**Kick-off: self-propelled, self-loading glass cutting table**

Flat-glass processors want one operator to fetch, cut and break large sheets without a crane or a second handler. We will build a self-propelled CNC cutting table that loads its own glass. Plan for 360 machines a year.

**Glass and racks**
- Sheets up to 3660 x 2440 mm, 3 to 19 mm thick; the heaviest weighs 424 kg.
- Sheets stand on their long edge, leaning 5 degrees from vertical, lower edge 250 mm above the floor.
- From rack to cutting position in under 40 s.
- Holding force at least twice the sheet's weight in every position, on dry glass. A stop must not release the sheet.

**Cutting**
- Straight and curved scores over the whole sheet, within 0.5 mm.
- Rapid moves of at least 140 m/min.
- The operator must be able to shift a full sheet by hand and break it on the table.
- Working height 700 to 950 mm.

**Machine**
- Drives along a row of racks and square to it, at 10 m/min or more, on level concrete.
- With the loading gear folded: at most 5.6 x 4.0 m on the floor and 1.5 m high, operator's station included.
- At most 3.5 t without glass.
- Supply: 400 V three-phase, 10 kW, and 6 bar shop air.
- Indoor glass hall with glass dust, splinters and cutting oil.
- Stop functions to EN 60204-1.

**Making it**
We are a medium-sized machine builder with machining, sheet-metal, welding, finishing and assembly shops. Regular suppliers cover castings, forgings, plastics, rubber, wood, extrusions, large-part machining, drives and controls.

# The design

**What the sheet demands**

The worst sheet weighs 4160 N. It must be held upright, where cups grip only by friction, and swung flat, where its lever is longest. On the table it must slide by hand, yet lie still under the wheel.

**Design decisions**

1. **Loader inside the table.** A separate tilting loader would add at least the sheet's 2.44 m to a 3.57 m machine and break the 4.0 m limit. Instead, three arms hinge at one edge and fold into 240 mm slots in the deck. The 200 mm cups clear the slots by 20 mm a side. Drawn in, their faces lie 11 mm below the felt, so the bridge passes over them.

2. **Twelve cups, four per arm.** At 0.5 bar, where the vacuum switches trip, they pull 12 x 0.0314 m² x 50 kPa = 18.8 kN. With dry friction of 0.5 that holds 9.4 kN upright. At the rack's 5 degree lean, where the weight also pulls at the cups, the margin is 2.2. Six circuits of two cups, and a flow-stop valve in each stem, limit what one leak can lose.

3. **A parallelogram for reach.** Pairs of 190 mm levers and links keep each cup bar parallel to its arm. The first 50 mm of cylinder stroke lifts the sheet about 61 mm along the arm and draws it back 22 mm, clear of the rack. Starting upright, each cylinder needs about 2.2 kN; a 125 mm bore pulls 6.8 kN at 6 bar. Check valves lock it.

4. **Tilt through cranks.** Just before touchdown the glass centre is 1.18 m from the hinge: 4.9 kN m, plus about 1.3 kN m for the arms. A 4300 N m gearbox directly on the shaft would fail; hydraulics would add a power pack.
   - Two 180 mm cranks, 600 mm links and 240 mm rockers multiply torque by 2.5 with the arms flat, giving 10.7 kN m against 6.2. At 15 degrees they give 6.9 against about 5.2.
   - The lowest ratio, 1.23, comes with the arms well up, where the load is smaller.
   - The gearbox and cranks, 620 mm over their hubs, stand in the wider bay between arms; the other has only 584 mm between bearings.
   - The 80 mm 42CrMo4 shaft carries two arms' torque past a 20 mm pin hole: 4.1 kN m / 79,200 mm³ = 52 MPa nominal. The notch at the hole and fatigue have still to be worked out.
   - Fully back at 100 degrees, each link carries about 18 kN, or 30 MPa on a 20 x 30 mm bush.

5. **Belts finish the loading.** A full sheet lands about 145 mm over the hinge edge. Four belts rise from 2 mm below the felt to 3 mm above it, and one pulley turn moves the sheet 320 mm into the cutting field. At friction of 0.3 this takes 4160 x 0.3 x 0.051 = 64 N m; the drive gives 80. An edge sensor then locates the glass, so belt position need not be exact.

6. **Air for moving, felt for cutting.** Roller balls would leave point supports under the score. A blower feeds 224 holes at up to 2.4 kPa; 19 mm glass presses with only 0.47 kPa. Two breaking bars, flush with the felt, rise 25 mm with 5.4 kN each.

7. **A light bridge, driven at both ends.** A one-sided drive would rack a 4.27 m beam on blocks 300 mm apart.
   - The beam is a 140 x 120 x 8 mm 6063 extrusion. The same section in steel would add over 100 kg to about 190 kg moving.
   - Each 4.8 N m servo, through 3:1 and a 30 mm pinion radius, gives about 450 N after losses. Their joint peak of 2700 N accelerates the bridge and rotors at about 13 m/s².
   - The carriage, about 26 kg with its rotor, has 225 N rated and 675 N peak.
   - Only 204 mm lies between end plate and console stays. Servo and adapter alone take 193 mm, so a right-angle reducer stands the motor upright.

8. **Score by force, not height.** The carriage bends the beam about 0.5 mm at mid-span. A 20 mm air cylinder with a proportional regulator follows the glass regardless. The raised wheel clears 19 mm glass by 22 mm and can reach the felt. A 100 W servo turns it along curves.

9. **Two steered drive wheels and four castors.** Two wheels at 230 N m and 100 mm radius push 4.6 kN; rolling 3.4 t at 3% takes 1.0 kN. With the sheet hanging at the rack, about 0.8 t stands on each drive wheel; at friction of 0.5, steering scrub is then near 70 N m against 90. The castors beside the drive wheels are sprung, so these keep their grip on uneven floor. At the rack, the sheet's centre lies 1.17 m outside the drive wheels: about 500 kg m against roughly 2400 for the machine.

10. **Stop without dropping glass.** A category 1 stop brakes the drives, then removes their torque after 1 s. The vacuum pump is fed ahead of the contactor, and bistable vacuum valves stay where they are.

**Making 360 a year**

- **Frame:** sawn S235 hollow section, welded in jigs. Rail and rack seats are welded-on strips with 3 mm shoulders, milled after welding because weld distortion would otherwise reach the rails. The frame needs a portal or portable mill.
- **Arms and tilt levers:** laser-cut 10 mm S355, with pivot bores reamed after welding. Pins are hardened 42CrMo4; the lever and link pivots have PTFE-lined bronze bushes.
- **Bridge plates and head:** milled 6061, anodised; dowels fix the bridge joints.
- **Deck:** routed 22 mm plywood, sealed with paint, under 3 mm laser-cut felt; beech rims.
- **Console and cabinet:** mostly 2 mm folded steel, with 4 mm back panels, powder coated.
- **Hood and end covers:** vacuum-formed ABS with 3 degrees of draft. The hood is split along its middle so that each half leaves its mould. This volume pays for forming tools, not injection moulds.
- **Bought:** motors, reducers, guides, racks, bearings, cylinders, cups, belts, wheels, pumps, valves, filters and controls.

**Assembly and access**

1. Weld, mill and paint the frame; fit castors, breaking cylinders and wheel drives.
2. With the frame on trestles, fit the tilt gear motor, blower, vacuum and air units.
3. Fit the breaking bars. Thread arms, rockers and bearings onto the tilt shaft, bolt it to the end posts and join the links.
4. Fit the belt shaft, idlers and cabinet, then deck, rims and felt. Thread the belts and weld them endless.
5. Set rails and racks against their shoulders. Add the bridge, gauge the pinion seats to the racks, then ream and dowel.
6. Fit servo drives, end covers, drag chains, hood and the console on its two bolted outriggers.
7. Lay cables and hoses, taking covers off where a run ends behind them: one drag chain lies under the near rail, one behind the beam. Arm hoses hang in a loop below the tilt shaft.

**Against the brief**

| Target | Verdict |
|---|---|
| Full sheet, 3 to 19 mm | Size met: wheel field 2660 x 3840 mm; bending of 3 mm glass over the 200 mm cups to be tested |
| Rack position | Met: tilt reaches 100 degrees; 95 needed. The cups span 460 to 2140 mm above the floor, the sheet 250 to 2680 |
| Under 40 s | About 28 s of motion; vacuum build-up to be tested |
| Twice the weight, dry | Not shown yet: 2.2 rests on an assumed friction of 0.5, and under 0.46 it drops below 2. Friction to be tested; if it is lower, the vacuum switches must trip deeper than 0.5 bar |
| Held after a stop | Met by the circuit; holding time in a mains failure to be tested |
| Within 0.5 mm | To be tested; pinion backlash alone is 0.16 mm |
| 140 m/min | Met: 160; 3000 rpm through 3:1 allows 188 |
| Shifting and breaking | Air and force provided; to be tested on full sheets |
| Height 700 to 950 mm | Met: 820 |
| Travel 10 m/min, both ways | Met: 1400 rpm / 80 x 0.628 m = 11, with 100 degrees of steering |
| 5.6 x 4.0 x 1.5 m | Met: 5.02 x 3.57 x 1.36, drawers closed |
| 3.5 t | Met: 3.0 t design mass |
| 400 V, 10 kW | Not shown: motor ratings are 9.4 kW at the shafts, plus 0.5 kW for controls, and losses take that past 10 kW if all run together. Before release, the control must limit which do, and their input power be added up |
| 6 bar air | Met: the reach cylinders need 2.2 of their 6.8 kN, so about 2 bar |
| Hall environment | Not met yet: the cabinet's vent slots have filter mats, without which the drives would breathe glass dust, but these throttle its 110 m³/h fan. Before release the fan's cooling through clogged mats has to be worked out against the drives' losses and braking heat; then to be tested, together with the open rails and racks in dust, splinters and oil |
| EN 60204-1 | Category 1 stop provided; to be verified |
| 360 a year | Processes suit it; frame-milling capacity must be secured |

**Trade-offs I accept, and two points I don't**

- Wet glass is excluded: at friction of 0.2 the cups hold 3.8 kN, less than the sheet weighs. Someone will load a wet sheet all the same, and it can fall, so the arms still need a mechanical support under its lower edge before release. This need is missed: how the support gets under an edge that stands on the rack, and then keeps clear of the deck and of glass shifted by hand, has to be worked out from the racks' drawings. The model doesn't yet have it.
- If one vacuum circuit fails at 0.5 bar, the margin falls to 1.8, so the arms then lay the sheet down. That is under twice the weight and stays open: the buyer has to say whether the factor must hold with a circuit out, which at friction of 0.5 would take switches that trip at 0.56 bar, or more or larger cups.
- A replacement transfer belt must be welded on the machine.
- The cabinet's intake mat sits behind the fan, so four screws come out at each change.

design.py (build123d, millimetres) builds the pieces and their assembly, and ends with product, the parts list, where each made piece names the folder of its shop programs. Part 1 of 6:

FILE: design.py
"""Self-propelled CNC glass cutting table with three tilting loading arms.

x runs from the console end to the arms' hinge, y from the near rim to the far rim, z up from the floor.
"""

import functools
import math
from itertools import combinations, pairwise, product as pairs

from build123d import *


# ---------------------------------------------------------------- stock and screws
# Hollow sections: width, height, wall, corner radius
BASE_TUBE = (80, 100, 6, 10)
RAIL_TUBE = (80, 120, 6, 10)
POST_TUBE = (80, 80, 6, 9)
JOIST_TUBE = (50, 100, 4, 7)
EDGE_TUBE = (80, 60, 4, 7)
STAY_TUBE = (40, 40, 3, 5)
BAR_TUBE = (80, 50, 4, 6)
BREAKER_TUBE = (30, 50, 3, 5)
SHEET, BRACKET, BACK, ANGLE, PLATE, THICK_PLATE, ALLOY_PLATE, PANE = 2, 3, 4, 6, 10, 12, 15, 3
PITCH = {3: 0.5, 4: 0.7, 5: 0.8, 6: 1, 8: 1.25, 10: 1.5, 12: 1.75, 14: 2, 16: 2, 20: 2.5}
CORE = {3: 2.5, 4: 3.3, 5: 4.2, 6: 5, 8: 6.8, 10: 8.5, 12: 10.2, 14: 12, 16: 14, 20: 17.5}
CLEAR = {3: 3.4, 4: 4.5, 5: 5.5, 6: 6.6, 8: 9, 10: 11, 12: 13.5, 16: 17.5, 20: 22}
CAP_HEAD = {4: (7, 3), 5: (8.5, 4), 6: (10, 5), 8: (13, 6), 10: (16, 8), 12: (18, 10), 14: (21, 12), 16: (24, 14), 20: (30, 17)}
WASHER = {14: (28, 15, 2.5), 20: (37, 21, 3)}
NUT_FLATS = {4: 7, 10: 16, 16: 24, 20: 30}
RUN, PRESS = 0.05, 0.04  # running clearance and interference
LEAD_IN = 0.5
DOWEL, DOWEL_TIGHT, DOWEL_SLIP, DOWEL_DEPTH = (6, 28), 5.98, 6.02, 16

# ---------------------------------------------------------------- frame
LENGTH, WIDTH, FELT_Z = 3240, 4100, 820
FELT, BOARD, RIM = 3, 22, 40
DECK_Z = FELT_Z - FELT - BOARD
RIM_Z = (DECK_Z + FELT_Z) / 2
BASE_Z, BASE_TOP = 210, 260
CROSS_Z, CROSS_UNDER, CROSS_TOP = 655, 615, 695
SIDE_FACE, SIDE_Y, SIDE_INNER = -50, -10, 30
RAIL_BEAM_Z, SIDE_TOP = 675, 735
SEAT_BAR, SEAT, SEAT_WIDTH, SEAT_SHOULDER = (30, 10), 6, 24, 3  # strips under rails and racks, milled in the welded frame
SEAT_SCREWS, SEAT_END = 9, 50  # three strips in a row, each within one stroke of the mill
RAIL_SEAT, RACK_SEAT = SIDE_TOP + SEAT, SIDE_FACE - SEAT
HALF_POST = POST_TUBE[0] / 2
SILL_X, ROW_A, ROW_B, ROW_C, ROW_D = 40, 340, 1120, 2460, 3200
ARM_Y, SLOT, SLOT_X = (890, 2230, 3210), 240, 1165
OUTER_POST_Y, INNER_POST_Y = 190, 1300
MID_RAIL_Z, MID_RAIL_UNDER, MID_RAIL_TOP = 370, 330, 410
HEAD_X, HEAD_JOINT_Y, WING_Y, WING_POST_Y = 170, 2068, 650, (530, 610)
JOIST_Z, EDGE_Z = 745, 765
DECK_SCREW_X, EDGE_SCREW_Y, DECK_COUNTERSINK = (260, 1080, 1250, 2160, 2980), 62, 13.6
TRAY_X, TRAY_LENGTH, TRAY_Y, TRAY_Z, TRAY_WALL = 940, 1150, (-90, 70), 380, 42
DOG_X, DOG_Z = (307, 3020), 643  # the limit switch trips between the end of the range and the buffer


def both_sides(*ys):
    return sorted([*ys, *(WIDTH - y for y in ys)])


def beside_slots(offset):
    return [y + side * (SLOT / 2 + offset) for y in ARM_Y for side in (-1, 1)]


def row(count, pitch, middle=0):
    return [middle + (k - (count - 1) / 2) * pitch for k in range(count)]


def grid(dx, dy, z=0, x=0, y=0):
    return [(x + u, y + v, z) for u in sorted({-dx / 2, dx / 2}) for v in sorted({-dy / 2, dy / 2})]


def polar(radius, degrees, centre=(0, 0)):
    return centre[0] + radius * math.cos(math.radians(degrees)), centre[1] + radius * math.sin(math.radians(degrees))


def ring(count, circle, z=0, start=45):
    return [(*polar(circle / 2, start + k * 360 / count), z) for k in range(count)]


def heading(a, b):
    return math.degrees(math.atan2(b[1] - a[1], b[0] - a[0]))


FIELDS = list(zip([RIM, *beside_slots(0)[1::2]], [*beside_slots(0)[::2], WIDTH - RIM]))
FIELD_POST_Y = sorted(both_sides(OUTER_POST_Y) + beside_slots(HALF_POST))

# ---------------------------------------------------------------- transfer belts
BELT_Y, BELT_WIDTH, BELT_THICK = both_sides(690, 1590), 30, 4.5  # T10 to DIN 7721, over its teeth
BELT_JOIST_Y = both_sides(745, 1535)
PLAIN_JOIST_Y = sorted([*beside_slots(JOIST_TUBE[0] / 2)[1:-1], 1730])
BELT_SHAFT_X, IDLER_X, BELT_Z, BELT_SHAFT_D, BELT_SHAFT_Y = 85, 3085, 766, 30, 654
PULLEY_D, PULLEY_WIDTH, PULLEY_HUB, PULLEY_FLANGE = 95, 36, 16, (106, 1.5)  # T10, 32 teeth, at their roots
BRACKET_BAR, BRACKET_TONGUE, BRACKET_CORNER = (50, 25, 230), 32, 8.5
BELT_MOTOR_Y, DRIVE_BELT_Y, DRIVE_BELT_CENTRES, DRIVE_BELT_SLANT, MOTOR_SLOT = 3200, 3245, 380, -74, 8
BELT_MOTOR = polar(DRIVE_BELT_CENTRES, DRIVE_BELT_SLANT, (BELT_SHAFT_X, BELT_Z))
BELT_SIDES = [math.copysign(1, belt - beam) for belt, beam in zip(BELT_Y, BELT_JOIST_Y)]
SHAFT_PULLEYS, PULLEY_PIN, PULLEY_PIN_AT = [*zip(BELT_Y, BELT_SIDES), (DRIVE_BELT_Y, 1)], (8, 50), (PULLEY_WIDTH + PULLEY_HUB) / 2
IDLER_THROW, IDLER_SLEEVE = 8, (25, 17)  # turning the eccentric stud sets the belt's tension
# At rest the belts lie 2 below the felt; under each, a rail on an air hose lifts it and the glass 3 above the felt
LIFT_X, LIFT_SECTION, LIFT_STROKE, LIFT_PORT_X, LIFT_NIPPLE = (178, 3018), (37, 10), 5, 450, 30
LIFT_Z = BELT_Z + PULLEY_D / 2 - LIFT_SECTION[1]
# Pillow blocks: bore, centre height, length, width, bolt pitch, bolt, foot height, slot width, set screw
UCP206, UCP216 = (30, 43, 165, 46, 121, 14, 17, 17, 6), (80, 83, 292, 76, 232, 20, 32, 25, 12)

# ---------------------------------------------------------------- air cushion, vacuum and breaking bars
CHAMBER_Y, CHAMBER_X, CHAMBER_LENGTH, CHAMBER_WIDTH, CHAMBER_LIP = both_sides(380, 1285), 640, 1200, 390, 22
AIR_HOLE, AIR_PITCH = 3, 150
MIDDLE_CHAMBER_Y, MIDDLE_CHAMBER_WIDTH = 1908, 240
DUCT_Y = [*CHAMBER_Y, MIDDLE_CHAMBER_Y]
AIR_ROWS = [y for middle in CHAMBER_Y for y in row(3, AIR_PITCH, middle)] + row(2, AIR_PITCH, MIDDLE_CHAMBER_Y)
AIR_HOLES = [(x, y) for x in row(16, AIR_PITCH, 1850) for y in AIR_ROWS]
SPIGOT_X, SPIGOT = 1400, (60, 2, 40)
BLOWER_MOTOR_AT, PUMP_MOTOR_AT, BLOWER_OUTLETS = (-110, 0, 190), (-20, 0, 105), [(-255, y, 340) for y in row(5, 68)]
BREAKER_Y, BREAKER_X, BREAKER_Z, BREAKER_LIFT, BREAKER_WOOD = (1660, 2440), (1170, 2970), 767, 25, 25
BREAKER_BODY, BREAKER_ROD, BREAKER_BOLTS = (100, 118, 78), 25, [(0, y, z) for y, z, _ in grid(100, 40)]
BREAKER_CYLINDER_X = [x + HALF_POST + BREAKER_BODY[0] / 2 for x in (ROW_B, ROW_C)]
VACUUM_Y, BLOWER_Y, UNIT_X, UNIT_FEET = 1250, 2750, (1400, 2050), (160, 200)
RECEIVER_X, VALVES_X, SERVICE_X, LUBRICATOR_X, RAIL_UNIT_FEET = 2280, 1880, 520, 860, 200
VALVE_X, VALVE_TOP = row(12, 14), 125
VACUUM_TAPS = [(x, 0, VALVE_TOP) for x in VALVE_X[6:]]

# ---------------------------------------------------------------- travel gear
CASTOR_X, CASTOR_Y, CASTOR_D, CASTOR_TRAIL, CASTOR_BOLTS = (885, 2230), 260, 250, 50, (125, 105)
WHEEL_PLATE_Z = MID_RAIL_UNDER - THICK_PLATE
STEER_X, STEER_Y, WHEEL_D, WHEEL_WIDTH = 2725, 330, 200, 70
SLEW = (80, 122, 165, 22)  # RU124 crossed roller ring: bore, race, outside, height
SLEW_OUTER_BOLTS, SLEW_INNER_BOLTS, SLEW_COUNTERBORE = ring(10, 148, start=0), ring(10, 97, start=0), (9.5, 6)
YOKE_Z, YOKE_OFFSET, YOKE_SIZE = WHEEL_PLATE_Z - SLEW[3] - 1, 46, 140
WORM_BOLTS, WORM_SHAFT, WORM_KEY, WORM_CENTRES = ring(4, 115), (30, 92), (8, 18), 75  # NMRV075 face
STEER_BOLTS, WORM_MOTOR_AT = grid(150, 150), (110, WORM_CENTRES, 57)
WORM_BORE, WORM_RETAINER = 100, (38, 6)  # the end disc that keeps the output shaft in its gearbox
STEER_HUB_D, STEER_HUB_Z, STEER_PILOT, STEER_RIB_X = 50, (-18, 30), 6, 150
STEER_PLATE_EDGE, YOKE_GAP, YOKE_WEB = 100, 86, (48, 70)
UCFL206 = (117, 13, 80, 31, (2, 40))  # flange bearing: bolt pitch, flange, boss, height, ends of the inner ring
AXLE_SEAT = 2 * THICK_PLATE + YOKE_GAP
AXLE_END = AXLE_SEAT + UCFL206[4][1]

# ---------------------------------------------------------------- tilt drive
TILT, TILT_RANGE = 54, 100
PAD, GEAR_PAD = (80, 300, 25), 20
PIVOT = (LENGTH + PAD[2] + UCP216[1], 455)
TILT_SHAFT_D, HUB_D, HUB_LENGTH, CROSS_PIN = 80, 120, 120, 20
TILT_SHAFT_Y = (ARM_Y[0] - 65, ARM_Y[2] + 65)
TILT_BEARING_Y = beside_slots(HALF_POST)[1:-1]
GEAR_AT, GEAR_Y, GEAR_FEET, GEAR_FOOT = (2800, 460), 1560, (300, 320), 27
CRANK_Y, TILT_MOTOR_AT = row(2, 500, GEAR_Y), (420, -20, 0)
CRANK, ROCKER, TILT_LINK, ROCKER_FLAT = 180, 240, 600, 125
LINK_BAR, FORK_GAP = (30, 50), 32
ROCKER_PIN = polar(ROCKER, ROCKER_FLAT - TILT, PIVOT)
CRANK_SPAN = math.dist(GEAR_AT, ROCKER_PIN)
CRANK_ANGLE = heading(GEAR_AT, ROCKER_PIN) + math.degrees(math.acos((CRANK**2 + CRANK_SPAN**2 - TILT_LINK**2) / (2 * CRANK * CRANK_SPAN)))
CRANK_PIN = polar(CRANK, CRANK_ANGLE, GEAR_AT)

# ---------------------------------------------------------------- arms: (along the arm, toward the glass) from the tilt shaft
ARM_BACK, ARM_FRONT, ARM_STEP = 90, 190, (590, 202)
LOW_PIVOT, TOP_PIVOT, CYLINDER_PIVOT = (45, 140), (970, 140), (380, 0)
CHEEK_GAP, SLEEVE_LENGTH, LINK_GAP = 82, 104, 105
PIN_D, BUSH_D, BUSH_LENGTH, SLEEVE_D = 20, 23, 30, 32
REACH_LINK, REACH_ANGLE, LEVER_TAIL, LEVER_BLEND, REACH_STROKE = 190, 80, (50, -140), 600, 135
ROD_EYE = (TOP_PIVOT[0] + LEVER_TAIL[0], TOP_PIVOT[1] + LEVER_TAIL[1])
ROD_EYE_WIDTH, CYLINDER_CAP, CYLINDER_BODY = 30, 140, (45, 345)
CYLINDER_PORTS = (CYLINDER_BODY[0] + 24, CYLINDER_BODY[1] - 24)
BAR_PINS = [polar(REACH_LINK, REACH_ANGLE, pivot) for pivot in (LOW_PIVOT, TOP_PIVOT)]
BAR_START, BAR_LENGTH, BAR_N, BAR_MITRE = 10, 1740, BAR_PINS[0][1], 25
CUP_STATIONS = [(145, 765, 1215, 1635), (145, 765, 1215, 1635), (145, 765, 1110, 1635)]
RED_CUPS = (145, 1215)
CUP_D, CUP_HEIGHT, CUP_PORT = 200, 63, (20.96, 1.814)  # G1/2 port
STEM_NECK, STEM_TAIL, TEE_HALF, TEE_HEIGHT, FEELER_U = 45, 72, 16, 15, 520
SWITCH_BOLTS, PLUNGER_X, PLUNGER_TRAVEL = grid(60, 0), 12, 10
BAR_DOG, BAR_DOG_U, BAR_DOG_SCREWS = (30, 25, 90), 470, row(2, 66)
BAR_SWITCH, BAR_SWITCH_AT, BAR_SWITCH_BOLTS = (30, 90, 25), (575, 154), grid(0, 40, y=-10)
SHEET_KG, SHEET_MIDDLE = 424, 1050  # a sheet of 3660 x 2440 x 19

# ---------------------------------------------------------------- bridge
# Profile rails: width, height, screw, seat of its head, block length, block width, height over the block, block holes along and across
HG25, HG20 = (23, 22, 6, 13, 84, 48, 40, 35, 35), (20, 17.5, 5, 9, 78, 44, 30, 36, 32)
RAIL_SCREW_PITCH, RACK_SCREW_PITCH = 120, 125  # every second rail hole
X_RAIL_Y, X_RAIL_LENGTH, X_RAIL_HOLES = -28, 3220, row(27, RAIL_SCREW_PITCH)
Y_RAIL_LENGTH, Y_RAIL_HOLES = 4120, row(35, RAIL_SCREW_PITCH)
MODULE, PINION_TEETH, RACK_SIZE, RACK_HOLE_Y, BACKLASH = 2, 30, 24, 12, 0.16
PINION_R = MODULE * PINION_TEETH / 2
X_RACK_TEETH, X_RACK_HOLES, X_RACK_Z = 510, row(26, RACK_SCREW_PITCH), 703
X_RACK_JOINTS, RACK_PIN_PITCH = row(3, 1000, -125), 62
Y_RACK_TEETH, Y_RACK_HOLES, Y_RACK_X, Y_RACK_Y = 640, row(32, RACK_SCREW_PITCH), 324, 1980
BRIDGE_X, X_BLOCK_SPAN, X_RANGE = 260, 300, (-15, 2645)
FOOT, FOOT_Z, FOOT_SCREWS, FOOT_DOWELS = (388, 83, 18), RAIL_SEAT + HG25[6], (-180, -90, 90, 180), (-115, 115)
END_PLATE_Y, X_PINION_Z = RACK_SEAT - 30, X_RACK_Z - PINION_R
END_PLATE = [(-194, 625), (194, 625), (194, 1070), (-194, 1070)]
BEAM_X, BEAM_Z, BEAM, BEAM_WALL, BEAM_GUSSET = 370, 1000, (140, 120), 8, 20
BEAM_LENGTH, BEAM_TOP, BEAM_FRONT, BEAM_BACK = WIDTH - 2 * END_PLATE_Y, BEAM_Z + BEAM[1] / 2, BEAM_X + BEAM[0] / 2, BEAM_X - BEAM[0] / 2
BEAM_BOLTS, BEAM_DOWELS = (116, 96), grid(94, 0, y=-53)
TOP_RAIL_X, FRONT_RAIL_Z = 405, 975
Y_STOP_X, Y_STOP, Y_STOP_RISE, Y_STOP_SCREWS = 371, (50, 40, 55), 36, grid(0, 34, 8)
Y_SWITCH_AT, Y_DOG, Y_DOG_SCREWS, Y_OVERRUN = (365, 100), (20, 70), grid(0, 18, y=-49), 3
SHELF_X, SHELF_Z, SHELF_LENGTH, SHELF_SCREW_Z, SHELF_SCREWS = 100, 1005, 2100, 1026, row(4, 650)
# Shock absorbers: thread, pitch, body behind and ahead of the seat, rod, cap, tip
X_BUFFER, Y_BUFFER = (33, 1.5, 68, 14, 10, 22, 59), (20, 1.5, 38, 24, 6, 12, 50)
BUFFER_Y, BUFFER_Z, X_STOP_X, X_STOP = -72, 660, (-178, 178), (30, 25, 60)
X_STOP_SCREWS = [(x, z) for x in X_STOP_X for z in row(2, X_STOP[2] / 2, BUFFER_Z)]
LIMIT_SWITCH_AT, LIMIT_THREAD, CABLE_PORTS = (85, 655), (12, 1), [(-135, 665), (-110, 1034)]
PORT_D, OIL_WAY, DISTRIBUTOR_AT = 50, (-52, 0), (-100, 850)  # the oil way lies beside the pinion
COVER_SIDE = [(205, 612, 35), (236, 760, 200), (234, 848, 32), (222, 866, 15), (202, 1010, 15), (210, 1024, 32), (208, 1098, 50)]  # skirt, waist and cap
COVER_OUTLINE = COVER_SIDE + [(-x, z, r) for x, z, r in COVER_SIDE[::-1]]
COVER_DEPTH, COVER_EDGE, COVER_RIM_Y, COVER_WALL, DRAFT = 175, 18, END_PLATE_Y - 6, 2.5, 3
COVER_POSTS = [(x, z) for x in (-150, 150) for z in (835, 925)]
COVER_WINDOW, COVER_PANE, COVER_WINDOW_Z = (260, 150), (335, 215), 912
COVER_WASHER = (12, 6.4, 1.6)
POST_LENGTH = COVER_DEPTH - COVER_WALL + END_PLATE_Y - ALLOY_PLATE - COVER_RIM_Y
# Right-angle reducer and 80 mm servo flange (spigot 70, bolt circle 90, shaft 19)
REDUCER_BOLTS, REDUCER_SPIGOT, REDUCER_SEAT, REDUCER_INPUT, REDUCER_RATIO = grid(74, 74), 70, 45, (0, 105, 75), 3
SERVO_BOLTS, SERVO_SPIGOT, SERVO_SHAFT = ring(4, 90), 70, (19, 35)
X_SERVO_FLANGE, X_SERVO_BOLTS, X_SERVO_SPIGOT, X_SERVO_SHAFT = 130, ring(4, 145), 110, (22, 57)  # 130 mm servo flange
ADAPTER = X_SERVO_SHAFT[1] - SERVO_SHAFT[1]
X_SERVO_LENGTH, Y_SERVO_LENGTH, C_SERVO_LENGTH = 146, 126, 60
# Drag chains: section, pitch, angle at a hinge, links in the lower and the upper run, and where the fixed anchors stand
CHAIN, CHAIN_PITCH, CHAIN_CURL, LOWER_LINKS, UPPER_LINKS = (100, 55), 70, 45, 9, 24
X_CHAIN_AT, Y_CHAIN_AT = (1235, -24, TRAY_Z + SHEET), (150, 1835, SHELF_Z + SHEET)
CHAIN_BOLT_PITCH, CHAIN_HINGES = 40, 180 // CHAIN_CURL
CHAIN_BOLTS = grid(0, CHAIN_BOLT_PITCH, -CHAIN[1] / 2, CHAIN_PITCH / 2)
CHAIN_RISE = CHAIN_PITCH / math.tan(math.radians(CHAIN_CURL / 2))

# ---------------------------------------------------------------- carriage and head
CARRIAGE_Y, Y_LIMITS, Y_BLOCK_SPAN, Y_DRIVE_OFFSET = 770, (130, 3970), 140, -70
SADDLE_X, SADDLE_HALF, SADDLE_Z = (215, 550), 118, BEAM_TOP + HG20[6]
SADDLE_TOP = SADDLE_Z + ALLOY_PLATE
APRON_X, APRON_HALF, APRON_BOTTOM, APRON_SCREWS = BEAM_FRONT + HG20[6], 110, 902, (-95, -25, 25, 95)
Z_RAIL_Z, Z_RAIL_LENGTH, Z_RAIL_HOLES, Z_BLOCK_Z, Z_STROKE = 995, 170, row(3, 60), 1010, 50
SLIDE_X = APRON_X + ALLOY_PLATE + HG20[6]
SLIDE_FACE, SLIDE_Y, SLIDE_Z = SLIDE_X + ALLOY_PLATE, (-30, 95), (905, 1045)
Z_CYLINDER_X, Z_CYLINDER_NOSE = SLIDE_X + ALLOY_PLATE / 2, (22, 1.5)  # ISO 6432 nose, M22 x 1.5
Z_ROD_SHOULDER, Z_ROD_TIP, Z_ROD_NUT = 24, 44, 4  # ISO 6432, 20 bore: WF, and WF + AM
Z_EXTENSION = SADDLE_TOP - Z_ROD_SHOULDER - Z_ROD_NUT - SLIDE_Z[1]
TOOL_X, TOOL_Z, WHEEL_TRAIL = 570, 861, 1
HOUSING_Z, HOUSING_HEIGHT, HOUSING_HALF, HOUSING_BOLTS, RETAINER_BOLTS = 905, 40, 25, (34, 22), grid(0, 39)
HEAD_BEARING, BEARING_SEAT, BEARING_GAP = (12, 28, 8), 27.98, 20  # 6001 in an N7 seat
STEM_Z, HOLDER_SHANK, HOLDER_FLAT, HOLDER_KEY, HOLDER_KEY_AT = 880, (8, 14), 3.5, (3, 6), (-2.9, 0, 3.5)
C_MOTOR_Y, C_MOUNT_Z, C_MOUNT_THICK, C_SERVO_CIRCLE, C_SERVO_SPIGOT = 66, 975, 10, 46, 30
C_SERVO_BOLTS = grid(C_SERVO_CIRCLE, 0)
C_MOUNT_FRONT, C_BELT_TAKE_UP = 31, (-5, 2)  # the motor slides in to take the belt, and out to tension it
C_PULLEY_D, C_BELT_Z = 30, 964  # 3M, 32 teeth
SCORING_WHEEL = (5.6, 1.08, 1.42)
SENSOR_AT, SENSOR_THREAD, SENSOR_SCREWS = (520, -75, 905), (18, 1), [(-87, 930), (-63, 930)]
SADDLE_UNIT_AT, SADDLE_UNIT_FEET = [(448, 40), (345, 40), (282, 40), (522, 70)], 64  # oiler, regulator, sensor hub, head valve
HOOD_OUTLINE = [(22, 1050, 60), (400, 845, 60), (665, 845, 52), (725, 1025, 150), (690, 1190, 400), (595, 1360, 60), (22, 1360, 75)]
HOOD_HALF, HOOD_EDGE, HOOD_WALL = 150, 40, 2.8
HOOD_SEAM, VISOR_GLUE = 0.5, 0.1
CREASE, CREASE_DEPTH, CREASE_FLANKS = [(200, 1281), (490, 1150)], 5, (30, 5)  # it deepens from its start to the visor; flanks in degrees
GAUGE_Y, GAUGE_Z, GAUGE_D, GAUGE_STEM = 85, 1250, 40, (10, 1, 16)
HOOD_HEM = [(0, 1108), (430, 1108, 10), (470, 1068, 10), (470, 900), (760, 900)]
VISOR_EDGE = [(760, 1030), (675, 1030, 10), (500, 1125, 10), (592, 1315, 10), (760, 1315)]
HOOD_CHAIN_PORT = [(94, 1096), (206, 1252)]  # open to the hem: the chain's bend enters it at the far end
HOOD_BRACKET_X, HOOD_SCREW_Z, HOOD_SCREWS, HOOD_FOOT_Y = 340, 1150, (-110, 110), 107
HOOD_WASHER = (10, 5.3, 1)

# ---------------------------------------------------------------- console and cabinet: (along the front, inward, up) from the lower left corner
CONSOLE_AT, CONSOLE = (35, -632, BASE_TOP), (1075, 283, 748)
OUTRIGGER_X, OUTRIGGER_BOLTS = row(2, CONSOLE[0] - BASE_TUBE[0], CONSOLE_AT[0] + CONSOLE[0] / 2), grid(116, 56)
DESK_X, DESK_TOP, DESK_LEAN, DESK_SKIRT = 355, 1062, 30, 722
DESK_SETBACK = (DESK_TOP - CONSOLE[2]) * math.tan(math.radians(DESK_LEAN))
REAR_FLANGE, STAY_LENGTH, STAY_SCREW_Z = 62, 670, (120, 620)
CONSOLE_DOOR, CONSOLE_DOOR_X, CONSOLE_DOOR_Z = (512, 542), 24, 312
DOOR_GAP, DOOR_LIP, DOOR_SWING, HINGE_AT, LOCK_INSET, LOCK_D = 3, 18, 120, (12, 8), 26, 19
MULLION, MULLION_Y, CATCH_OFFSET = (32, 6), 19, 8
DRAWER_Z, DRAWER_HEIGHT, DRAWER_DEPTH, DRAWER_TRAVEL = 624, 80, 250, 180
DRAWERS = [(187, 326, 0), (720, 664, 25)]  # middle, width, drawn out by
PULL = (110, 46)
TRACK, TRACK_SPAN, TRACK_FLOOR, TRACK_SCREWS = (36, 12), 240, 3.5, (20, 135, 250)  # ball tracks under the drawers
RUNNER, RUNNER_Y, RUNNER_SCREWS = 80, 224, (196, 232)
CABLE_GAP = 14  # behind the drawer shelf
MONITOR_AT, MONITOR, TOUCH_AT, TOUCH = (588, 180), (390, 302), (939, 231), (203, 150)
BEZEL_LAP = 18
BUTTON_X, BUTTON_V, BUTTON_D = (812, 876, 937, 998), (76, 124), 22
LEGEND, DESK_SCREW_AT, TOUCH_STRIP = (30, 32), (808, 298), 18
CONSOLE_BACK_SCREWS = [(50, 60), (50, 690), (1025, 60), (1025, 690), (1025, 1020)]
INLET_Y, INLET_Z, GLAND_D, LEAD_D, TRUNK_PORTS = (222, 165), 45, 25, 9, [(130, 60), (180, 60)]
EARTH_PORT, DOOR_STUD, STOP_PORTS = (230, 60), (60, -120), [(280, 60), (330, 60)]
MAIN_SWITCH_AT, MAIN_SWITCH = (940, 960), 60  # on the back of the desk
LOCK_LIP, TRAP_LIP = 15, 13  # the plain leaf's lip lies behind the locking leaf
CABINET_AT, CABINET = (0, 2120, BASE_TOP), (1400, 296, 425)
FAN_AT, FAN, FAN_BOLTS, VENT_SLOT = (945, 230), (120, 25), grid(105, 105), 8
FAN_FILTER, OUTLET_MAT = 10, (107, 20, 5)
VENT_OUTLETS = [(x, 342) for x in row(6, 108, 387) + row(3, 110, 1150)]  # above the drives, and clear of the servo breakers
CABINET_DOOR, CABINET_DOOR_X, CABINET_EAR = (438, 375), (28, 934), 36
CABINET_BACK_SCREWS = [(x, z) for x in (40, CABINET[0] - 40) for z in (90, CABINET[2] - 90)]
CABINET_PORTS = [(x, 45) for x in (1300, 1250, 1150, 1100, 1050, 700, 560, 420, 280, 140)]
CABINET_STOP_PORT = (1200, 45)
# Switchgear: width, depth, height, and its places on the back panel
CONSOLE_GEAR = {
    "computer": ((260, 110, 180), [(260, 450)]),
    "plc": ((180, 85, 95), [(560, 470)]),
    "power supply": ((65, 115, 125), [(740, 470)]),
    "radio receiver": ((90, 55, 130), [(900, 470)]),
    "breaker": ((72, 75, 85), [(200, 210)]),
    "contactor": ((55, 95, 85), [(290, 210)]),
    "fuse block": ((198, 75, 85), [(445, 210)]),
    "safety relay": ((68, 115, 100), [(595, 210)]),
    "terminal strip": ((260, 48, 55), [(780, 210)]),
}
CABINET_GEAR = {
    "servo drive": ((60, 170, 170), [(x, 230) for x in row(4, 80, 1180)]),
    "inverter": ((72, 145, 160), [(x, 230) for x in row(8, 78, 378)]),
    "cabinet terminals": ((160, 48, 55), [(792, 108)]),
    "inverter breakers": ((162, 75, 85), [(792, 213)]),
    "servo breakers": ((162, 75, 85), [(792, 333)]),
}

# ================================================================ features
X, Y, Z = Vector(1, 0, 0), Vector(0, 1, 0), Vector(0, 0, 1)
ORIGIN = [(0, 0, 0)]
CUT = Mode.SUBTRACT


def aim(at, way, x=None):
    """A place whose z axis points along way."""
    return Plane(origin=at, x_dir=x, z_dir=way).location


def about(half):
    return -half, half


def block(xs, ys, zs, mode=Mode.ADD):
    with Locations((xs[0], ys[0], zs[0])):
        Box(xs[1] - xs[0], ys[1] - ys[0], zs[1] - zs[0], align=Align.MIN, mode=mode)


def boss(points, way, d, length, mode=Mode.ADD):
    with Locations(*[aim(p, way) for p in points]):
        Cylinder(d / 2, length, align=(Align.CENTER, Align.CENTER, Align.MIN), mode=mode)


def drill(points, way, d, depth):
    if points:
        boss(points, way, d, depth, CUT)


def tap(points, way, size, depth):
    """Blind threads, with the core hole three pitches deeper."""
    drill(points, way, size, depth)
    drill(points, way, CORE[size], depth + 3 * PITCH[size])


def dowel_holes(points, way):
    """Reamed blind, down to the point of the drill."""
    drill(points, way, DOWEL_TIGHT, DOWEL_DEPTH)
    with Locations(*[aim(Vector(p) + way * DOWEL_DEPTH, way) for p in points]):
        Cone(DOWEL[0] / 2 - 0.1, 0, 0.3 * DOWEL[0], align=(Align.CENTER, Align.CENTER, Align.MIN), mode=CUT)


def lead_in(points, way, d, size=LEAD_IN):
    """Chamfers the mouths of holes that run that way."""
    with Locations(*[aim(p, way) for p in points]):
        Cone(d / 2 + size, d / 2, size, align=(Align.CENTER, Align.CENTER, Align.MIN), mode=CUT)


def lifted(points, z):
    return [(p[0], p[1], z) for p in points]


def rounded_outline(corners, plane=Plane.XY):
    """A polygon of (u, v) or (u, v, corner radius)."""
    if sum(a[0] * b[1] - b[0] * a[1] for a, b in zip(corners, [*corners[1:], corners[0]])) < 0:
        corners = corners[::-1]
    with BuildSketch(plane) as sketch:
        Polygon(*[c[:2] for c in corners], align=None)
        for u, v, radius in (c for c in corners if len(c) == 3):
            fillet(sketch.vertices().sort_by_distance((u, v, 0))[0], radius)
    return sketch.sketch


def panel(us, vs, radius, plane=Plane.XY):
    return rounded_outline([(u, v, radius) for u, v in ((us[0], vs[0]), (us[1], vs[0]), (us[1], vs[1]), (us[0], vs[1]))], plane)


def slots(points, length, width, angle=0):
    with BuildSketch() as sketch:
        with Locations(*[p[:2] for p in points]):
            SlotOverall(length, width, rotation=angle)
    return sketch.sketch


def lever_outline(*eyes):
    """Round eyes (u, v, radius), each joined to the next by tangent flanks."""
    with BuildSketch() as sketch:
        for a, b in zip(eyes, eyes[1:]):
            way, spread = heading(a, b), math.degrees(math.acos((a[2] - b[2]) / math.dist(a[:2], b[:2])))
            with BuildLine():
                back = ThreePointArc(*[polar(a[2], way + turn, a) for turn in (spread, 180, -spread)])
                nose = ThreePointArc(*[polar(b[2], way + turn, b) for turn in (-spread, 0, spread)])
                Line(back @ 1, nose @ 0)
                Line(nose @ 1, back @ 0)
            make_face()
    return sketch.sketch


def fold(path, plane, thickness=SHEET):
    """Section of a folded sheet: the metal lies left of the path, and bends have an inside radius of one thickness."""
    ways = [(Vector(b) - Vector(a)).normalized() for a, b in zip(path, path[1:])]
    right, left = [], []
    for point, before, after in zip(path, [ways[0], *ways], [*ways, ways[-1]]):
        other = Vector(point) + Z.cross(before + after) * (thickness / (1 + before.dot(after)))
        turn = before.cross(after).Z
        radii = [(), ()] if abs(turn) < 1e-6 else [(2 * thickness,), (thickness,)][:: 1 if turn > 0 else -1]
        right.append((*point, *radii[0]))
        left.append((other.X, other.Y, *radii[1]))
    return rounded_outline(right + left[::-1], plane)


def spin(profile):
    """Revolves (radius, z) about z."""
    revolve(rounded_outline(profile, Plane.XZ), Axis.Z)


def hexagon(flats, z=0):
    with BuildSketch(Plane.XY.offset(z)) as sketch:
        RegularPolygon(flats / 2, 6, major_radius=False)
    return sketch.sketch


def tube(section, length, top=(), side=(), across=()):
    """A hollow section along x. Holes are (x, offset, d): in the top wall, in the -y wall, or across both side walls."""
    width, height, wall, radius = section
    with BuildPart() as part:
        with BuildSketch(Plane.YZ):
            RectangleRounded(width, height, radius)
            RectangleRounded(width - 2 * wall, height - 2 * wall, radius - wall, mode=CUT)
        extrude(amount=length)
        for size in {d for _, _, d in (*top, *side, *across)}:
            drill([(x, y, height / 2) for x, y, d in top if d == size], -Z, size, radius)
            drill([(x, -width / 2, z) for x, z, d in side if d == size], Y, size, radius)
            drill([(x, -width / 2, z) for x, z, d in across if d == size], Y, size, width)
    return part.part


def flat_bar(width, height, length, holes=()):
    """A bar along x, with holes (x, y, d) through its height."""
    with BuildPart() as part:
        block((0, length), about(width / 2), about(height / 2))
        for x, y, d in holes:
            drill([(x, y, height / 2)], -Z, d, height)
    return part.part


def plate(outline, thickness, *holes):
    """A flat piece on z = 0, with sets of through holes (points, d)."""
    with BuildPart() as part:
        extrude(outline, thickness, dir=Z)
        for points, d in holes:
            drill(lifted(points, 0), Z, d, thickness)
    return part.part


def sleeve(outside, bore, length):
    with BuildPart() as part:
        boss(ORIGIN, Z, outside, length)
        drill(ORIGIN, Z, bore, length)
    return part.part


def turned(profile):
    with BuildPart() as part:
        spin(profile)
    return part.part


def rod_profile(d, length, edge):
    return [(0, 0), (d / 2 - edge, 0), (d / 2, edge), (d / 2, length - edge), (d / 2 - edge, length), (0, length)]


def endless_belt(centres, pulley, width, thickness):
    with BuildPart() as part:
        with BuildSketch():
            with Locations((centres / 2, 0)):
                SlotCenterToCenter(centres, pulley + 2 * thickness)
                SlotCenterToCenter(centres, pulley, mode=CUT)
        extrude(amount=width / 2, both=True)
    return part.part


# ================================================================ bill of materials
PIECES = {}
BLACK, RED, GREY, GROUND = "#1b1c1e paint", "#d2232a paint", "#b4b6b3 paint", "zinc steel"
STEEL, STRONG_STEEL, SHEET_STEEL, PIN_STEEL = "mild steel S235", "structural steel S355", "steel DC01", "alloy steel 42CrMo4"
ALLOY, SHEET_ALLOY = "aluminium 6061-T6", "aluminium 5052-H32"


def title(make):
    return make.__name__.removeprefix("make_").replace("_", " ").capitalize()


def made(material=STEEL, finish=BLACK, **more):
    """Lists a piece that the shop makes."""

    def listed(make):
        PIECES[title(make)] = {"folder": make.__name__.removeprefix("make_"), "material": material, "finish": finish, **more}
        return make

    return listed


def bought(name, finish, grams, **more):
    """Lists a piece that is bought."""

    def listed(make):
        PIECES[title(make)] = {"bought": name, "finish": finish, "grams": grams, **more}
        return make

    return listed


def threads(points, way, size, depth, pitch=None, male=False):
    return [{"male": male, "d": size, "pitch": pitch or PITCH[size], "from": list(p), "to": list(Vector(p) + way * depth)} for p in points]


# ================================================================ standard parts
@functools.cache
def make_cap_screw(size, length):
    head, key = CAP_HEAD[size]
    with BuildPart() as part:
        boss(ORIGIN, Z, head, size)
        boss(ORIGIN, -Z, size, length)
        extrude(hexagon(key, size), -0.55 * size, mode=CUT)
    return part.part


@functools.cache
def make_countersunk_screw(size, length):
    with BuildPart() as part:
        spin([(0, 0), (1.12 * size, 0), (size / 2, -0.62 * size), (size / 2, -length), (0, -length)])
        extrude(hexagon(size - 2), -0.44 * size, mode=CUT)
    return part.part


@functools.cache
def make_set_screw(size, length):
    with BuildPart() as part:
        spin([(0, 0), (size / 2, 0), (size / 2, 0.6 - length), (size / 2 - 0.6, -length), (0, -length)])
        extrude(hexagon(size / 2), -0.4 * length, mode=CUT)
    return part.part


@functools.cache
def make_nut(size, height):
    return plate(hexagon(NUT_FLATS[size]), height, (ORIGIN, size))


@functools.cache
def make_insert_nut():
    """ISO 7040 M16."""
    with BuildPart() as part:
        add(make_nut(16, 14.8))
        spin([(8, 14.8), (11.3, 14.8), (9.6, 19.6), (8, 19.6)])
    return part.part


def pillow_block(size):
    """The shaft lies along z, and the foot on the -x side."""
    bore, centre, length, width, bolts, _, foot, slot, _ = size
    with BuildPart() as part:
        extrude(panel(about(length / 2), about(width / 2), width / 4, Plane.YZ.offset(-centre)), foot)
        shoulder = centre - 2
        extrude(rounded_outline([(-centre, -shoulder), (shoulder, -shoulder, shoulder - 1), (shoulder, shoulder, shoulder - 1), (-centre, shoulder)]), width / 4, both=True)
        boss([(shoulder - 1, 0, 0)], X, 7, 12)  # grease nipple
        drill([(0, 0, -width / 2)], Z, bore + 20, width)
        extrude(Plane.YZ.offset(-centre) * slots(grid(bolts, 0), slot + 4, slot), foot, mode=CUT)
    return part.part


def insert_screws(size):
    """Where the two set screws of an insert meet the shaft, and the way out from it."""
    ways = [Vector(polar(1, angle)) for angle in (-60, 60)]
    return [(way * size[0] / 2 + Z * 0.375 * size[3], way) for way in ways]


def insert_threads(size):
    return [thread for tip, way in insert_screws(size) for thread in threads([tip], way, size[8], 10)]


def bearing_insert(size):
    bore, width = size[0], size[3]
    with BuildPart() as part:
        boss([(0, 0, -width / 4)], Z, bore + 20 - RUN, 0.75 * width)
        drill([(0, 0, -width / 4)], Z, bore, width)
        for tip, way in insert_screws(size):
            drill([Z * tip.Z], way, size[8], bore)
    return part.part


# ================================================================ welded frame
CROSS_LENGTH = WIDTH - 2 * SIDE_INNER
STRINGER_X = ROW_B + HALF_POST


def breaker_holes(start, end):
    return [(middle + y - start, z, 8) for middle in BREAKER_Y if start < middle < end for _, y, z in BREAKER_BOLTS]


def rail_unit_holes(start, *middles):
    return [(x - start - HALF_POST, 0, 6) for middle in middles for x in row(2, RAIL_UNIT_FEET, middle)]


@made()
def make_base_side():
    return tube(BASE_TUBE, LENGTH)


@made()
def make_base_cross():
    return tube(BASE_TUBE, CROSS_LENGTH)


@made()
def make_stringer():
    return tube(BASE_TUBE, ROW_C - ROW_B - 2 * HALF_POST, top=[(x - STRINGER_X, 0, 6) for middle in UNIT_X for x in row(2, UNIT_FEET[0], middle)])


@made()
def make_gear_bearer():
    return tube(BASE_TUBE, ROW_D - ROW_C - 2 * HALF_POST)


@made()
def make_gear_pad():
    return flat_bar(50, GEAR_PAD, GEAR_FEET[0] + 80, [(x, 0, 16) for x in (40, 40 + GEAR_FEET[0])])


@made()
def make_outrigger():
    return tube(BASE_TUBE, SIDE_FACE - THICK_PLATE - PLATE - CONSOLE_AT[1] - BRACKET)


@made()
def make_outrigger_flange():
    return plate(panel(about(75), about(58), 5), PLATE, (OUTRIGGER_BOLTS, CLEAR[10]))


@made()
def make_outrigger_pad():
    return plate(panel(about(75), about(48), 5), THICK_PLATE, (OUTRIGGER_BOLTS, 10))


@made()
def make_tube_cap():
    return plate(panel(about(BASE_TUBE[0] / 2 - 2), about(BASE_TUBE[1] / 2 - 2), 8), BRACKET, ([(0, -38)], 5))


@made()
def make_console_stay():
    return tube(STAY_TUBE, STAY_LENGTH, side=[(z, 0, 11) for z in STAY_SCREW_Z], across=[(z, 0, CLEAR[5]) for z in STAY_SCREW_Z])


@made()
def make_post():
    return tube(POST_TUBE, CROSS_UNDER - BASE_TOP)


@made()
def make_end_post():
    return tube(POST_TUBE, SIDE_TOP - BASE_TOP)


@made()
def make_wing_post():
    return tube(POST_TUBE, CROSS_TOP - BASE_TOP)


@made()
def make_wing_beam():
    return tube(BASE_TUBE, WING_Y - EDGE_TUBE[0])


@made()
def make_rear_tie():
    return tube(POST_TUBE, ROW_B - ROW_A - 2 * HALF_POST, top=rail_unit_holes(ROW_A, SERVICE_X, LUBRICATOR_X))


@made()
def make_middle_tie():
    return tube(POST_TUBE, ROW_C - ROW_B - 2 * HALF_POST, top=rail_unit_holes(ROW_B, VALVES_X, RECEIVER_X))


@made()
def make_front_tie():
    return tube(POST_TUBE, ROW_D - ROW_C - 2 * HALF_POST)


@made()
def make_cabinet_cross_beam():
    ears = row(2, CABINET[0] + CABINET_EAR, CABINET_AT[1] - CABINET[0] / 2)
    return tube(POST_TUBE, CROSS_LENGTH, side=[(WIDTH - SIDE_INNER - y, 0, 6) for y in ears])


@made()
def make_main_cross_beam():
    return tube(POST_TUBE, CROSS_LENGTH, side=breaker_holes(SIDE_INNER, WIDTH))


@made()
def make_outer_cross_beam():
    return tube(POST_TUBE, FIELDS[0][1] - SIDE_INNER)


@made()
def make_wide_cross_beam():
    return tube(POST_TUBE, FIELDS[1][1] - FIELDS[1][0], side=breaker_holes(*FIELDS[1]))


@made()
def make_narrow_cross_beam():
    return tube(POST_TUBE, FIELDS[2][1] - FIELDS[2][0], side=breaker_holes(*FIELDS[2]))


@made()
def make_side_beam():
    rail = [(LENGTH / 2 + x, X_RAIL_Y - SIDE_Y, 6) for x in X_RAIL_HOLES]
    rack = [(LENGTH / 2 + x, X_RACK_Z + RACK_HOLE_Y - RAIL_BEAM_Z, 6) for x in X_RACK_HOLES]
    return tube(RAIL_TUBE, LENGTH, top=rail, side=rack)


def seat_strip(count, pitch, from_shoulder):
    """A flat bar along x for so many screws, with a seat and, on its +y side, a shoulder to set the rail or rack against."""
    (width, height), length = SEAT_BAR, (count - 1) * pitch + 2 * SEAT_END
    seat, shoulder = SEAT - height / 2, SEAT_WIDTH - width / 2
    with BuildPart() as part:
        block(about(length / 2), about(width / 2), (-height / 2, seat + SEAT_SHOULDER))
        block(about(length / 2), (-width, shoulder), (seat, height), CUT)
        drill([(x, shoulder - from_shoulder, seat) for x in row(count, pitch)], -Z, 6, SEAT)
    return part.part


@made()
def make_rail_seat():
    return seat_strip(SEAT_SCREWS, RAIL_SCREW_PITCH, HG25[0] / 2)


@made()
def make_rack_seat():
    return seat_strip(SEAT_SCREWS, RACK_SCREW_PITCH, RACK_SIZE - MODULE - RACK_HOLE_Y)


@made()
def make_middle_rack_seat():
    return seat_strip(len(X_RACK_HOLES) - 2 * SEAT_SCREWS, RACK_SCREW_PITCH, RACK_SIZE - MODULE - RACK_HOLE_Y)


@made(STRONG_STEEL)
def make_buffer_plate():
    """Closes the side beam's end, and carries a shock absorber and a feeler switch."""
    outline = rounded_outline([(38, -58, 8), (38, 58, 8), (-52, 58, 8), (-88, 5, 25), (-88, -35, 25), (-60, -58, 8)])
    return plate(outline, THICK_PLATE, ([(BUFFER_Y - SIDE_Y, BUFFER_Z - RAIL_BEAM_Z)], X_BUFFER[0]), ([(x, BUFFER_Z - RAIL_BEAM_Z) for x, _, _ in SWITCH_BOLTS], 4))


@made()
def make_switch_dog():
    """Its face is milled in one plane with the rack's seat; it ends level with the beam's underside, clear of the drag chain."""
    return plate(panel(about(20), (CROSS_UNDER - DOG_Z, 35), 3), SEAT, (grid(20, 0, y=15), 5))


@made()
def make_edge_beam():
    return tube(EDGE_TUBE, LENGTH, top=[(x, EDGE_SCREW_Y - HALF_POST, 6) for x in sorted({*DECK_SCREW_X[:3], *(LENGTH - x for x in DECK_SCREW_X[:3])})])


@made()
def make_outer_end_beam():
    return tube(EDGE_TUBE, FIELDS[0][1] - EDGE_TUBE[0])


@made()
def make_wide_end_beam():
    return tube(EDGE_TUBE, FIELDS[1][1] - FIELDS[1][0])


@made()
def make_narrow_end_beam():
    return tube(EDGE_TUBE, FIELDS[2][1] - FIELDS[2][0])


def joist(across=()):
    """The deck screws hold in its wall: the plywood yields under their heads long before the thread does."""
    return tube(JOIST_TUBE, ROW_D - HALF_POST - HEAD_X, top=[(x - HEAD_X, 0, 6) for x in DECK_SCREW_X], across=across)


@made()
def make_joist():
    return joist()


@made()
def make_idler_joist():
    return joist([(IDLER_X - HEAD_X, BELT_Z - IDLER_THROW - JOIST_Z, IDLER_SLEEVE[0])])


@made()
def make_idler_sleeve():  # keeps the idler's nut from crushing the joist
    return sleeve(*IDLER_SLEEVE, JOIST_TUBE[0])


def bracket_outline():
    """The seat of a pillow block, and the tongue that is welded into the joist."""
    width, _, length = BRACKET_BAR
    side = [(0, width / 2), (HEAD_X - 9, width / 2), (HEAD_X - 9, BRACKET_TONGUE / 2, BRACKET_CORNER), (length, BRACKET_TONGUE / 2)]
    return side + [(x, -y, *radius) for x, y, *radius in side[::-1]]


@made()
def make_bearing_bracket():
    under = CROSS_TOP + JOIST_TUBE[2]
    with BuildPart() as part:
        extrude(rounded_outline(bracket_outline(), Plane.XY.offset(-BRACKET_BAR[1] / 2)), BELT_Z - UCP206[1] - under)
        drill(grid(UCP206[4], 0, BRACKET_BAR[1] / 2, BELT_SHAFT_X), -Z, UCP206[5], BRACKET_BAR[1])
    return part.part


@made()
def make_bearing_pad():
    return flat_bar(PAD[0], PAD[2], PAD[1], [(x, 0, UCP216[5]) for x in row(2, UCP216[4], PAD[1] / 2)])


@made()
def make_tray_stub():
    return tube(POST_TUBE, TRAY_Z - BASE_TOP)


@made()
def make_tray_bracket():
    return tube(STAY_TUBE, OUTER_POST_Y - HALF_POST - TRAY_Y[1])


@made(SHEET_STEEL)
def make_chain_tray():
    with BuildPart() as part:
        extrude(fold([(TRAY_Y[0], TRAY_WALL), (TRAY_Y[0], 0), (TRAY_Y[1], 0), (TRAY_Y[1], TRAY_WALL)], Plane.YZ), TRAY_LENGTH)
        fillet(part.edges().group_by(Axis.Z)[-1].group_by(Axis.X)[-1], 30)
        drill(grid(0, CHAIN_BOLT_PITCH, 0, TRAY_X + TRAY_LENGTH - X_CHAIN_AT[0], sum(TRAY_Y) - X_CHAIN_AT[1]), Z, CLEAR[5], SHEET)
    return part.part


@made(STRONG_STEEL)
def make_castor_plate():
    return plate(panel(about(100), (-100, 80), 10), THICK_PLATE, (grid(*CASTOR_BOLTS), 10))


@made(STRONG_STEEL)
def make_steering_plate():
    return plate(panel(about(170), (-170, STEER_PLATE_EDGE), 10), THICK_PLATE, (ORIGIN, 112), (SLEW_OUTER_BOLTS, 5), (STEER_BOLTS, 8))


@made(STRONG_STEEL)
def make_steering_rib():
    reach = STEER_Y + STEER_PLATE_EDGE - OUTER_POST_Y - HALF_POST - 10
    return plate(rounded_outline([(0, 0), (reach, 0), (reach, 20, 5), (40, 70, 20), (0, 70)]), THICK_PLATE)


@made()
def make_conveyor_motor_plate():
    outline = rounded_outline([(-180, BASE_TOP - BELT_MOTOR[1]), (180, BASE_TOP - BELT_MOTOR[1]), (80, 80, 20), (-80, 80, 20)])
    with BuildPart() as part:
        add(plate(outline, THICK_PLATE, (ORIGIN, 45)))
        extrude(slots(WORM_BOLTS, CLEAR[8] + MOTOR_SLOT, CLEAR[8], DRIVE_BELT_SLANT), THICK_PLATE, mode=CUT)  # to tension the belt
    return part.part


def air_chamber(width, inlets=()):
    half, top = width / 2, DECK_Z - CROSS_TOP - SHEET
    with BuildPart() as part:
        hat = [(-half - CHAMBER_LIP, top), (-half, top), (-half, 0), (half, 0), (half, top), (half + CHAMBER_LIP, top)]
        extrude(fold(hat, Plane.YZ), CHAMBER_LENGTH)
        drill(inlets, Z, SPIGOT[0] - 2 * SPIGOT[1], SHEET)
    return part.part


@made(SHEET_STEEL)
def make_air_chamber():
    return air_chamber(CHAMBER_WIDTH, [(SPIGOT_X - CHAMBER_X, 0, 0)])


@made(SHEET_STEEL)
def make_chamber_extension():
    return air_chamber(CHAMBER_WIDTH)


@made(SHEET_STEEL)
def make_chamber_end():
    return plate(panel(about(CHAMBER_WIDTH / 2), (0, DECK_Z - CROSS_TOP), 1), SHEET)


@made(SHEET_STEEL)
def make_middle_chamber():
    return air_chamber(MIDDLE_CHAMBER_WIDTH, [(SPIGOT_X - CHAMBER_X, 0, 0)])


@made(SHEET_STEEL)
def make_middle_extension():
    return air_chamber(MIDDLE_CHAMBER_WIDTH)


@made(SHEET_STEEL)
def make_middle_chamber_end():
    return plate(panel(about(MIDDLE_CHAMBER_WIDTH / 2), (0, DECK_Z - CROSS_TOP), 1), SHEET)


@made()
def make_duct_spigot():
    return sleeve(SPIGOT[0], SPIGOT[0] - 2 * SPIGOT[1], SPIGOT[2])


# ================================================================ deck
DECK_SCREWS = [(x, y) for x in DECK_SCREW_X for y in sorted(both_sides(EDGE_SCREW_Y) + BELT_JOIST_Y + PLAIN_JOIST_Y)]
DECK_END = LENGTH - RIM
BELT_LANE = LIFT_SECTION[0] / 2 + 0.5
BREAKER_LANE = BREAKER_TUBE[0] / 2 + 2
IDLER_WELL = (IDLER_X - 58, IDLER_X + 62)


def within(points, xs, ys):
    """The points that lie in a field, measured from its corner."""
    return [(x - xs[0], y - ys[0], 0) for x, y in points if xs[0] < x < xs[1] and ys[0] < y < ys[1]]

def deck_outline(xs, ys, lanes=False):
    """A field of the deck from its corner, less the bay of the belt shaft, the idler wells, the bar slots and, in felt, the belts' lanes."""
    openings = [((-50, HEAD_X), (WING_Y, WIDTH - WING_Y))]
    openings += [(IDLER_WELL, row(2, PULLEY_WIDTH + 8, y)) for y in BELT_Y]
    if xs[0] == SLOT_X:
        openings += [((SLOT_X - 50, BREAKER_X[1] + 8), row(2, 2 * BREAKER_LANE, y)) for y in BREAKER_Y]
        openings += [((SLOT_X - 50, IDLER_X), row(2, 2 * BELT_LANE, y)) for y in BELT_Y if lanes]
    with BuildSketch() as sketch:
        Rectangle(xs[1] - xs[0], ys[1] - ys[0], align=Align.MIN)
        for us, vs in openings:
            with Locations((us[0] - xs[0], vs[0] - ys[0])):
                RectangleRounded(us[1] - us[0], vs[1] - vs[0], 7, align=Align.MIN, mode=CUT)
    return sketch.sketch


def deck_board(xs, ys):
    screws = within(DECK_SCREWS, xs, ys)
    with BuildPart() as part:
        extrude(deck_outline(xs, ys), BOARD)
        drill(within(AIR_HOLES, xs, ys), Z, AIR_HOLE + 1, BOARD)
        for y in (y - ys[0] for y in BELT_Y if ys[0] < y < ys[1]):
            extrude(panel((-xs[0], IDLER_X - xs[0]), row(2, 2 * BELT_LANE, y), 7, Plane.XY.offset(LIFT_Z - DECK_Z)), BOARD, mode=CUT)
        drill(within([(LIFT_PORT_X, y) for y in BELT_Y], xs, ys), Z, 10, BOARD)
        with Locations(*lifted(screws, BOARD)):
            CounterSinkHole(CLEAR[6] / 2, DECK_COUNTERSINK / 2, counter_sink_angle=90)
    return part.part


def deck_felt(xs, ys):
    return plate(deck_outline(xs, ys, lanes=True), FELT, (within(AIR_HOLES, xs, ys), AIR_HOLE))


board = made("plywood", "#26262a paint")
felt = made("felt", "#47464a felt")
beech = made("beech", "beech")


@board
def make_near_head_board():
    return deck_board((RIM, SLOT_X), (RIM, HEAD_JOINT_Y))


@board
def make_far_head_board():
    return deck_board((RIM, SLOT_X), (HEAD_JOINT_Y, WIDTH - RIM))


@board
def make_near_deck_board():
    return deck_board((SLOT_X, DECK_END), FIELDS[0])


@board
def make_wide_deck_board():
    return deck_board((SLOT_X, DECK_END), FIELDS[1])


@board
def make_narrow_deck_board():
    return deck_board((SLOT_X, DECK_END), FIELDS[2])


@board
def make_far_deck_board():
    return deck_board((SLOT_X, DECK_END), FIELDS[3])


@felt
def make_wing_felt():
    return deck_felt((RIM, SLOT_X), (RIM, BELT_Y[0] - BELT_LANE))


@felt
def make_head_felt():
    return deck_felt((HEAD_X, SLOT_X), (BELT_Y[0] + BELT_LANE, BELT_Y[1] - BELT_LANE))


@felt
def make_centre_felt():
    return deck_felt((HEAD_X, SLOT_X), (BELT_Y[1] + BELT_LANE, BELT_Y[2] - BELT_LANE))


@felt
def make_outer_felt():
    return deck_felt((SLOT_X, DECK_END), FIELDS[0])


@felt
def make_wide_felt():
    return deck_felt((SLOT_X, DECK_END), FIELDS[1])


@felt
def make_narrow_felt():
    return deck_felt((SLOT_X, DECK_END), FIELDS[2])


def rim(length):
    return flat_bar(RIM, BOARD + FELT, length)


@beech
def make_side_rim():
    return rim(LENGTH)


@beech
def make_wing_rim():
    return rim(WING_Y - RIM)


@beech
def make_outer_rim():
    return rim(FIELDS[0][1] - FIELDS[0][0])


@beech
def make_wide_rim():
    return rim(FIELDS[1][1] - FIELDS[1][0])


@beech
def make_narrow_rim():
    return rim(FIELDS[2][1] - FIELDS[2][0])


# ================================================================ breaking bars
BREAKER_LENGTH = BREAKER_X[1] - BREAKER_X[0]
BREAKER_CYLINDER = "side-mounted block air cylinder, 80 bore x 25 stroke, 6 bar, spring return, with reed switches"
BREAKER_KEY_HOLES = [(x - BREAKER_X[0], 0, 18) for x in BREAKER_CYLINDER_X]


@made()
def make_breaking_bar():
    with BuildPart() as part:
        add(tube(BREAKER_TUBE, BREAKER_LENGTH, top=BREAKER_KEY_HOLES))
        drill(lifted(BREAKER_KEY_HOLES, 0), -Z, CLEAR[10], BREAKER_TUBE[1])
    return part.part


@beech
def make_breaking_strip():
    return flat_bar(BREAKER_TUBE[0], BREAKER_WOOD, BREAKER_LENGTH, BREAKER_KEY_HOLES)


@felt
def make_breaking_felt():
    return plate(panel((0, BREAKER_LENGTH), about(BREAKER_TUBE[0] / 2), 1), FELT, (BREAKER_KEY_HOLES, BREAKER_KEY_HOLES[0][2]))


@bought(BREAKER_CYLINDER, "aluminium", 1700)
def make_breaking_cylinder():
    deep, wide, high = BREAKER_BODY
    with BuildPart() as part:
        extrude(panel(about(deep / 2), about(wide / 2), 4), high / 2, both=True)
        drill([(0, 0, -30)], Z, BREAKER_ROD, high)
        drill([(-deep / 2, y, z) for _, y, z in BREAKER_BOLTS], X, CLEAR[8], deep)
    return part.part


@bought(BREAKER_CYLINDER, "chrome", 550, threads=threads(ORIGIN, -Z, 10, 20))
def make_breaking_piston_rod():
    with BuildPart() as part:
        boss(ORIGIN, -Z, BREAKER_ROD - RUN, BREAKER_Z - BREAKER_TUBE[1] / 2 - CROSS_Z + 30)
        drill(ORIGIN, -Z, 10, 20)
    return part.part


# ================================================================ transfer belts
def pin_profile(grip):
    """Head, press seat, running shank, washer seat, relief groove and M16 thread; the head bears on z = 0."""
    seat, r = (PIN_D + PRESS) / 2, (PIN_D - RUN) / 2
    end = [(r, -0.5), (r - 0.5, 0), (8, 0), (8, 2.5), (6.5, 2.5), (6.5, 5.5), (8, 5.5), (8, 24.5), (6.5, 26), (0, 26)]
    return [(0, 6), (14, 6), (14, 0), (seat, 0), (seat, 1 - PLATE), (r, -PLATE), *[(radius, -grip - z) for radius, z in end]]


IDLER_OFFSET = abs(BELT_JOIST_Y[0] - BELT_Y[0]) - JOIST_TUBE[0] / 2
IDLER = "flanged T10 idler pulley, 32 teeth, on sealed ball bearings with eccentric M16 stud"
SMALL_BEARING, LARGE_BEARING = "pillow block ball bearing UCP206", "pillow block ball bearing UCP216"
BELT_LIFTER = "air hose lifting actuator 37 x 10 x 2840, 5 stroke at 1 bar, with a lipped PE guide rail for a 30 belt"


@made("steel C45", "steel")
def make_conveyor_shaft():
    with BuildPart() as part:
        spin(rod_profile(BELT_SHAFT_D, WIDTH - 2 * BELT_SHAFT_Y, LEAD_IN))
        drill([(0, -BELT_SHAFT_D, y + side * PULLEY_PIN_AT - BELT_SHAFT_Y) for y, side in SHAFT_PULLEYS], Y, PULLEY_PIN[0], 2 * BELT_SHAFT_D)
    return part.part


@bought(SMALL_BEARING, "#3d5a4c paint", 1000)
def make_conveyor_bearing():
    return pillow_block(UCP206)
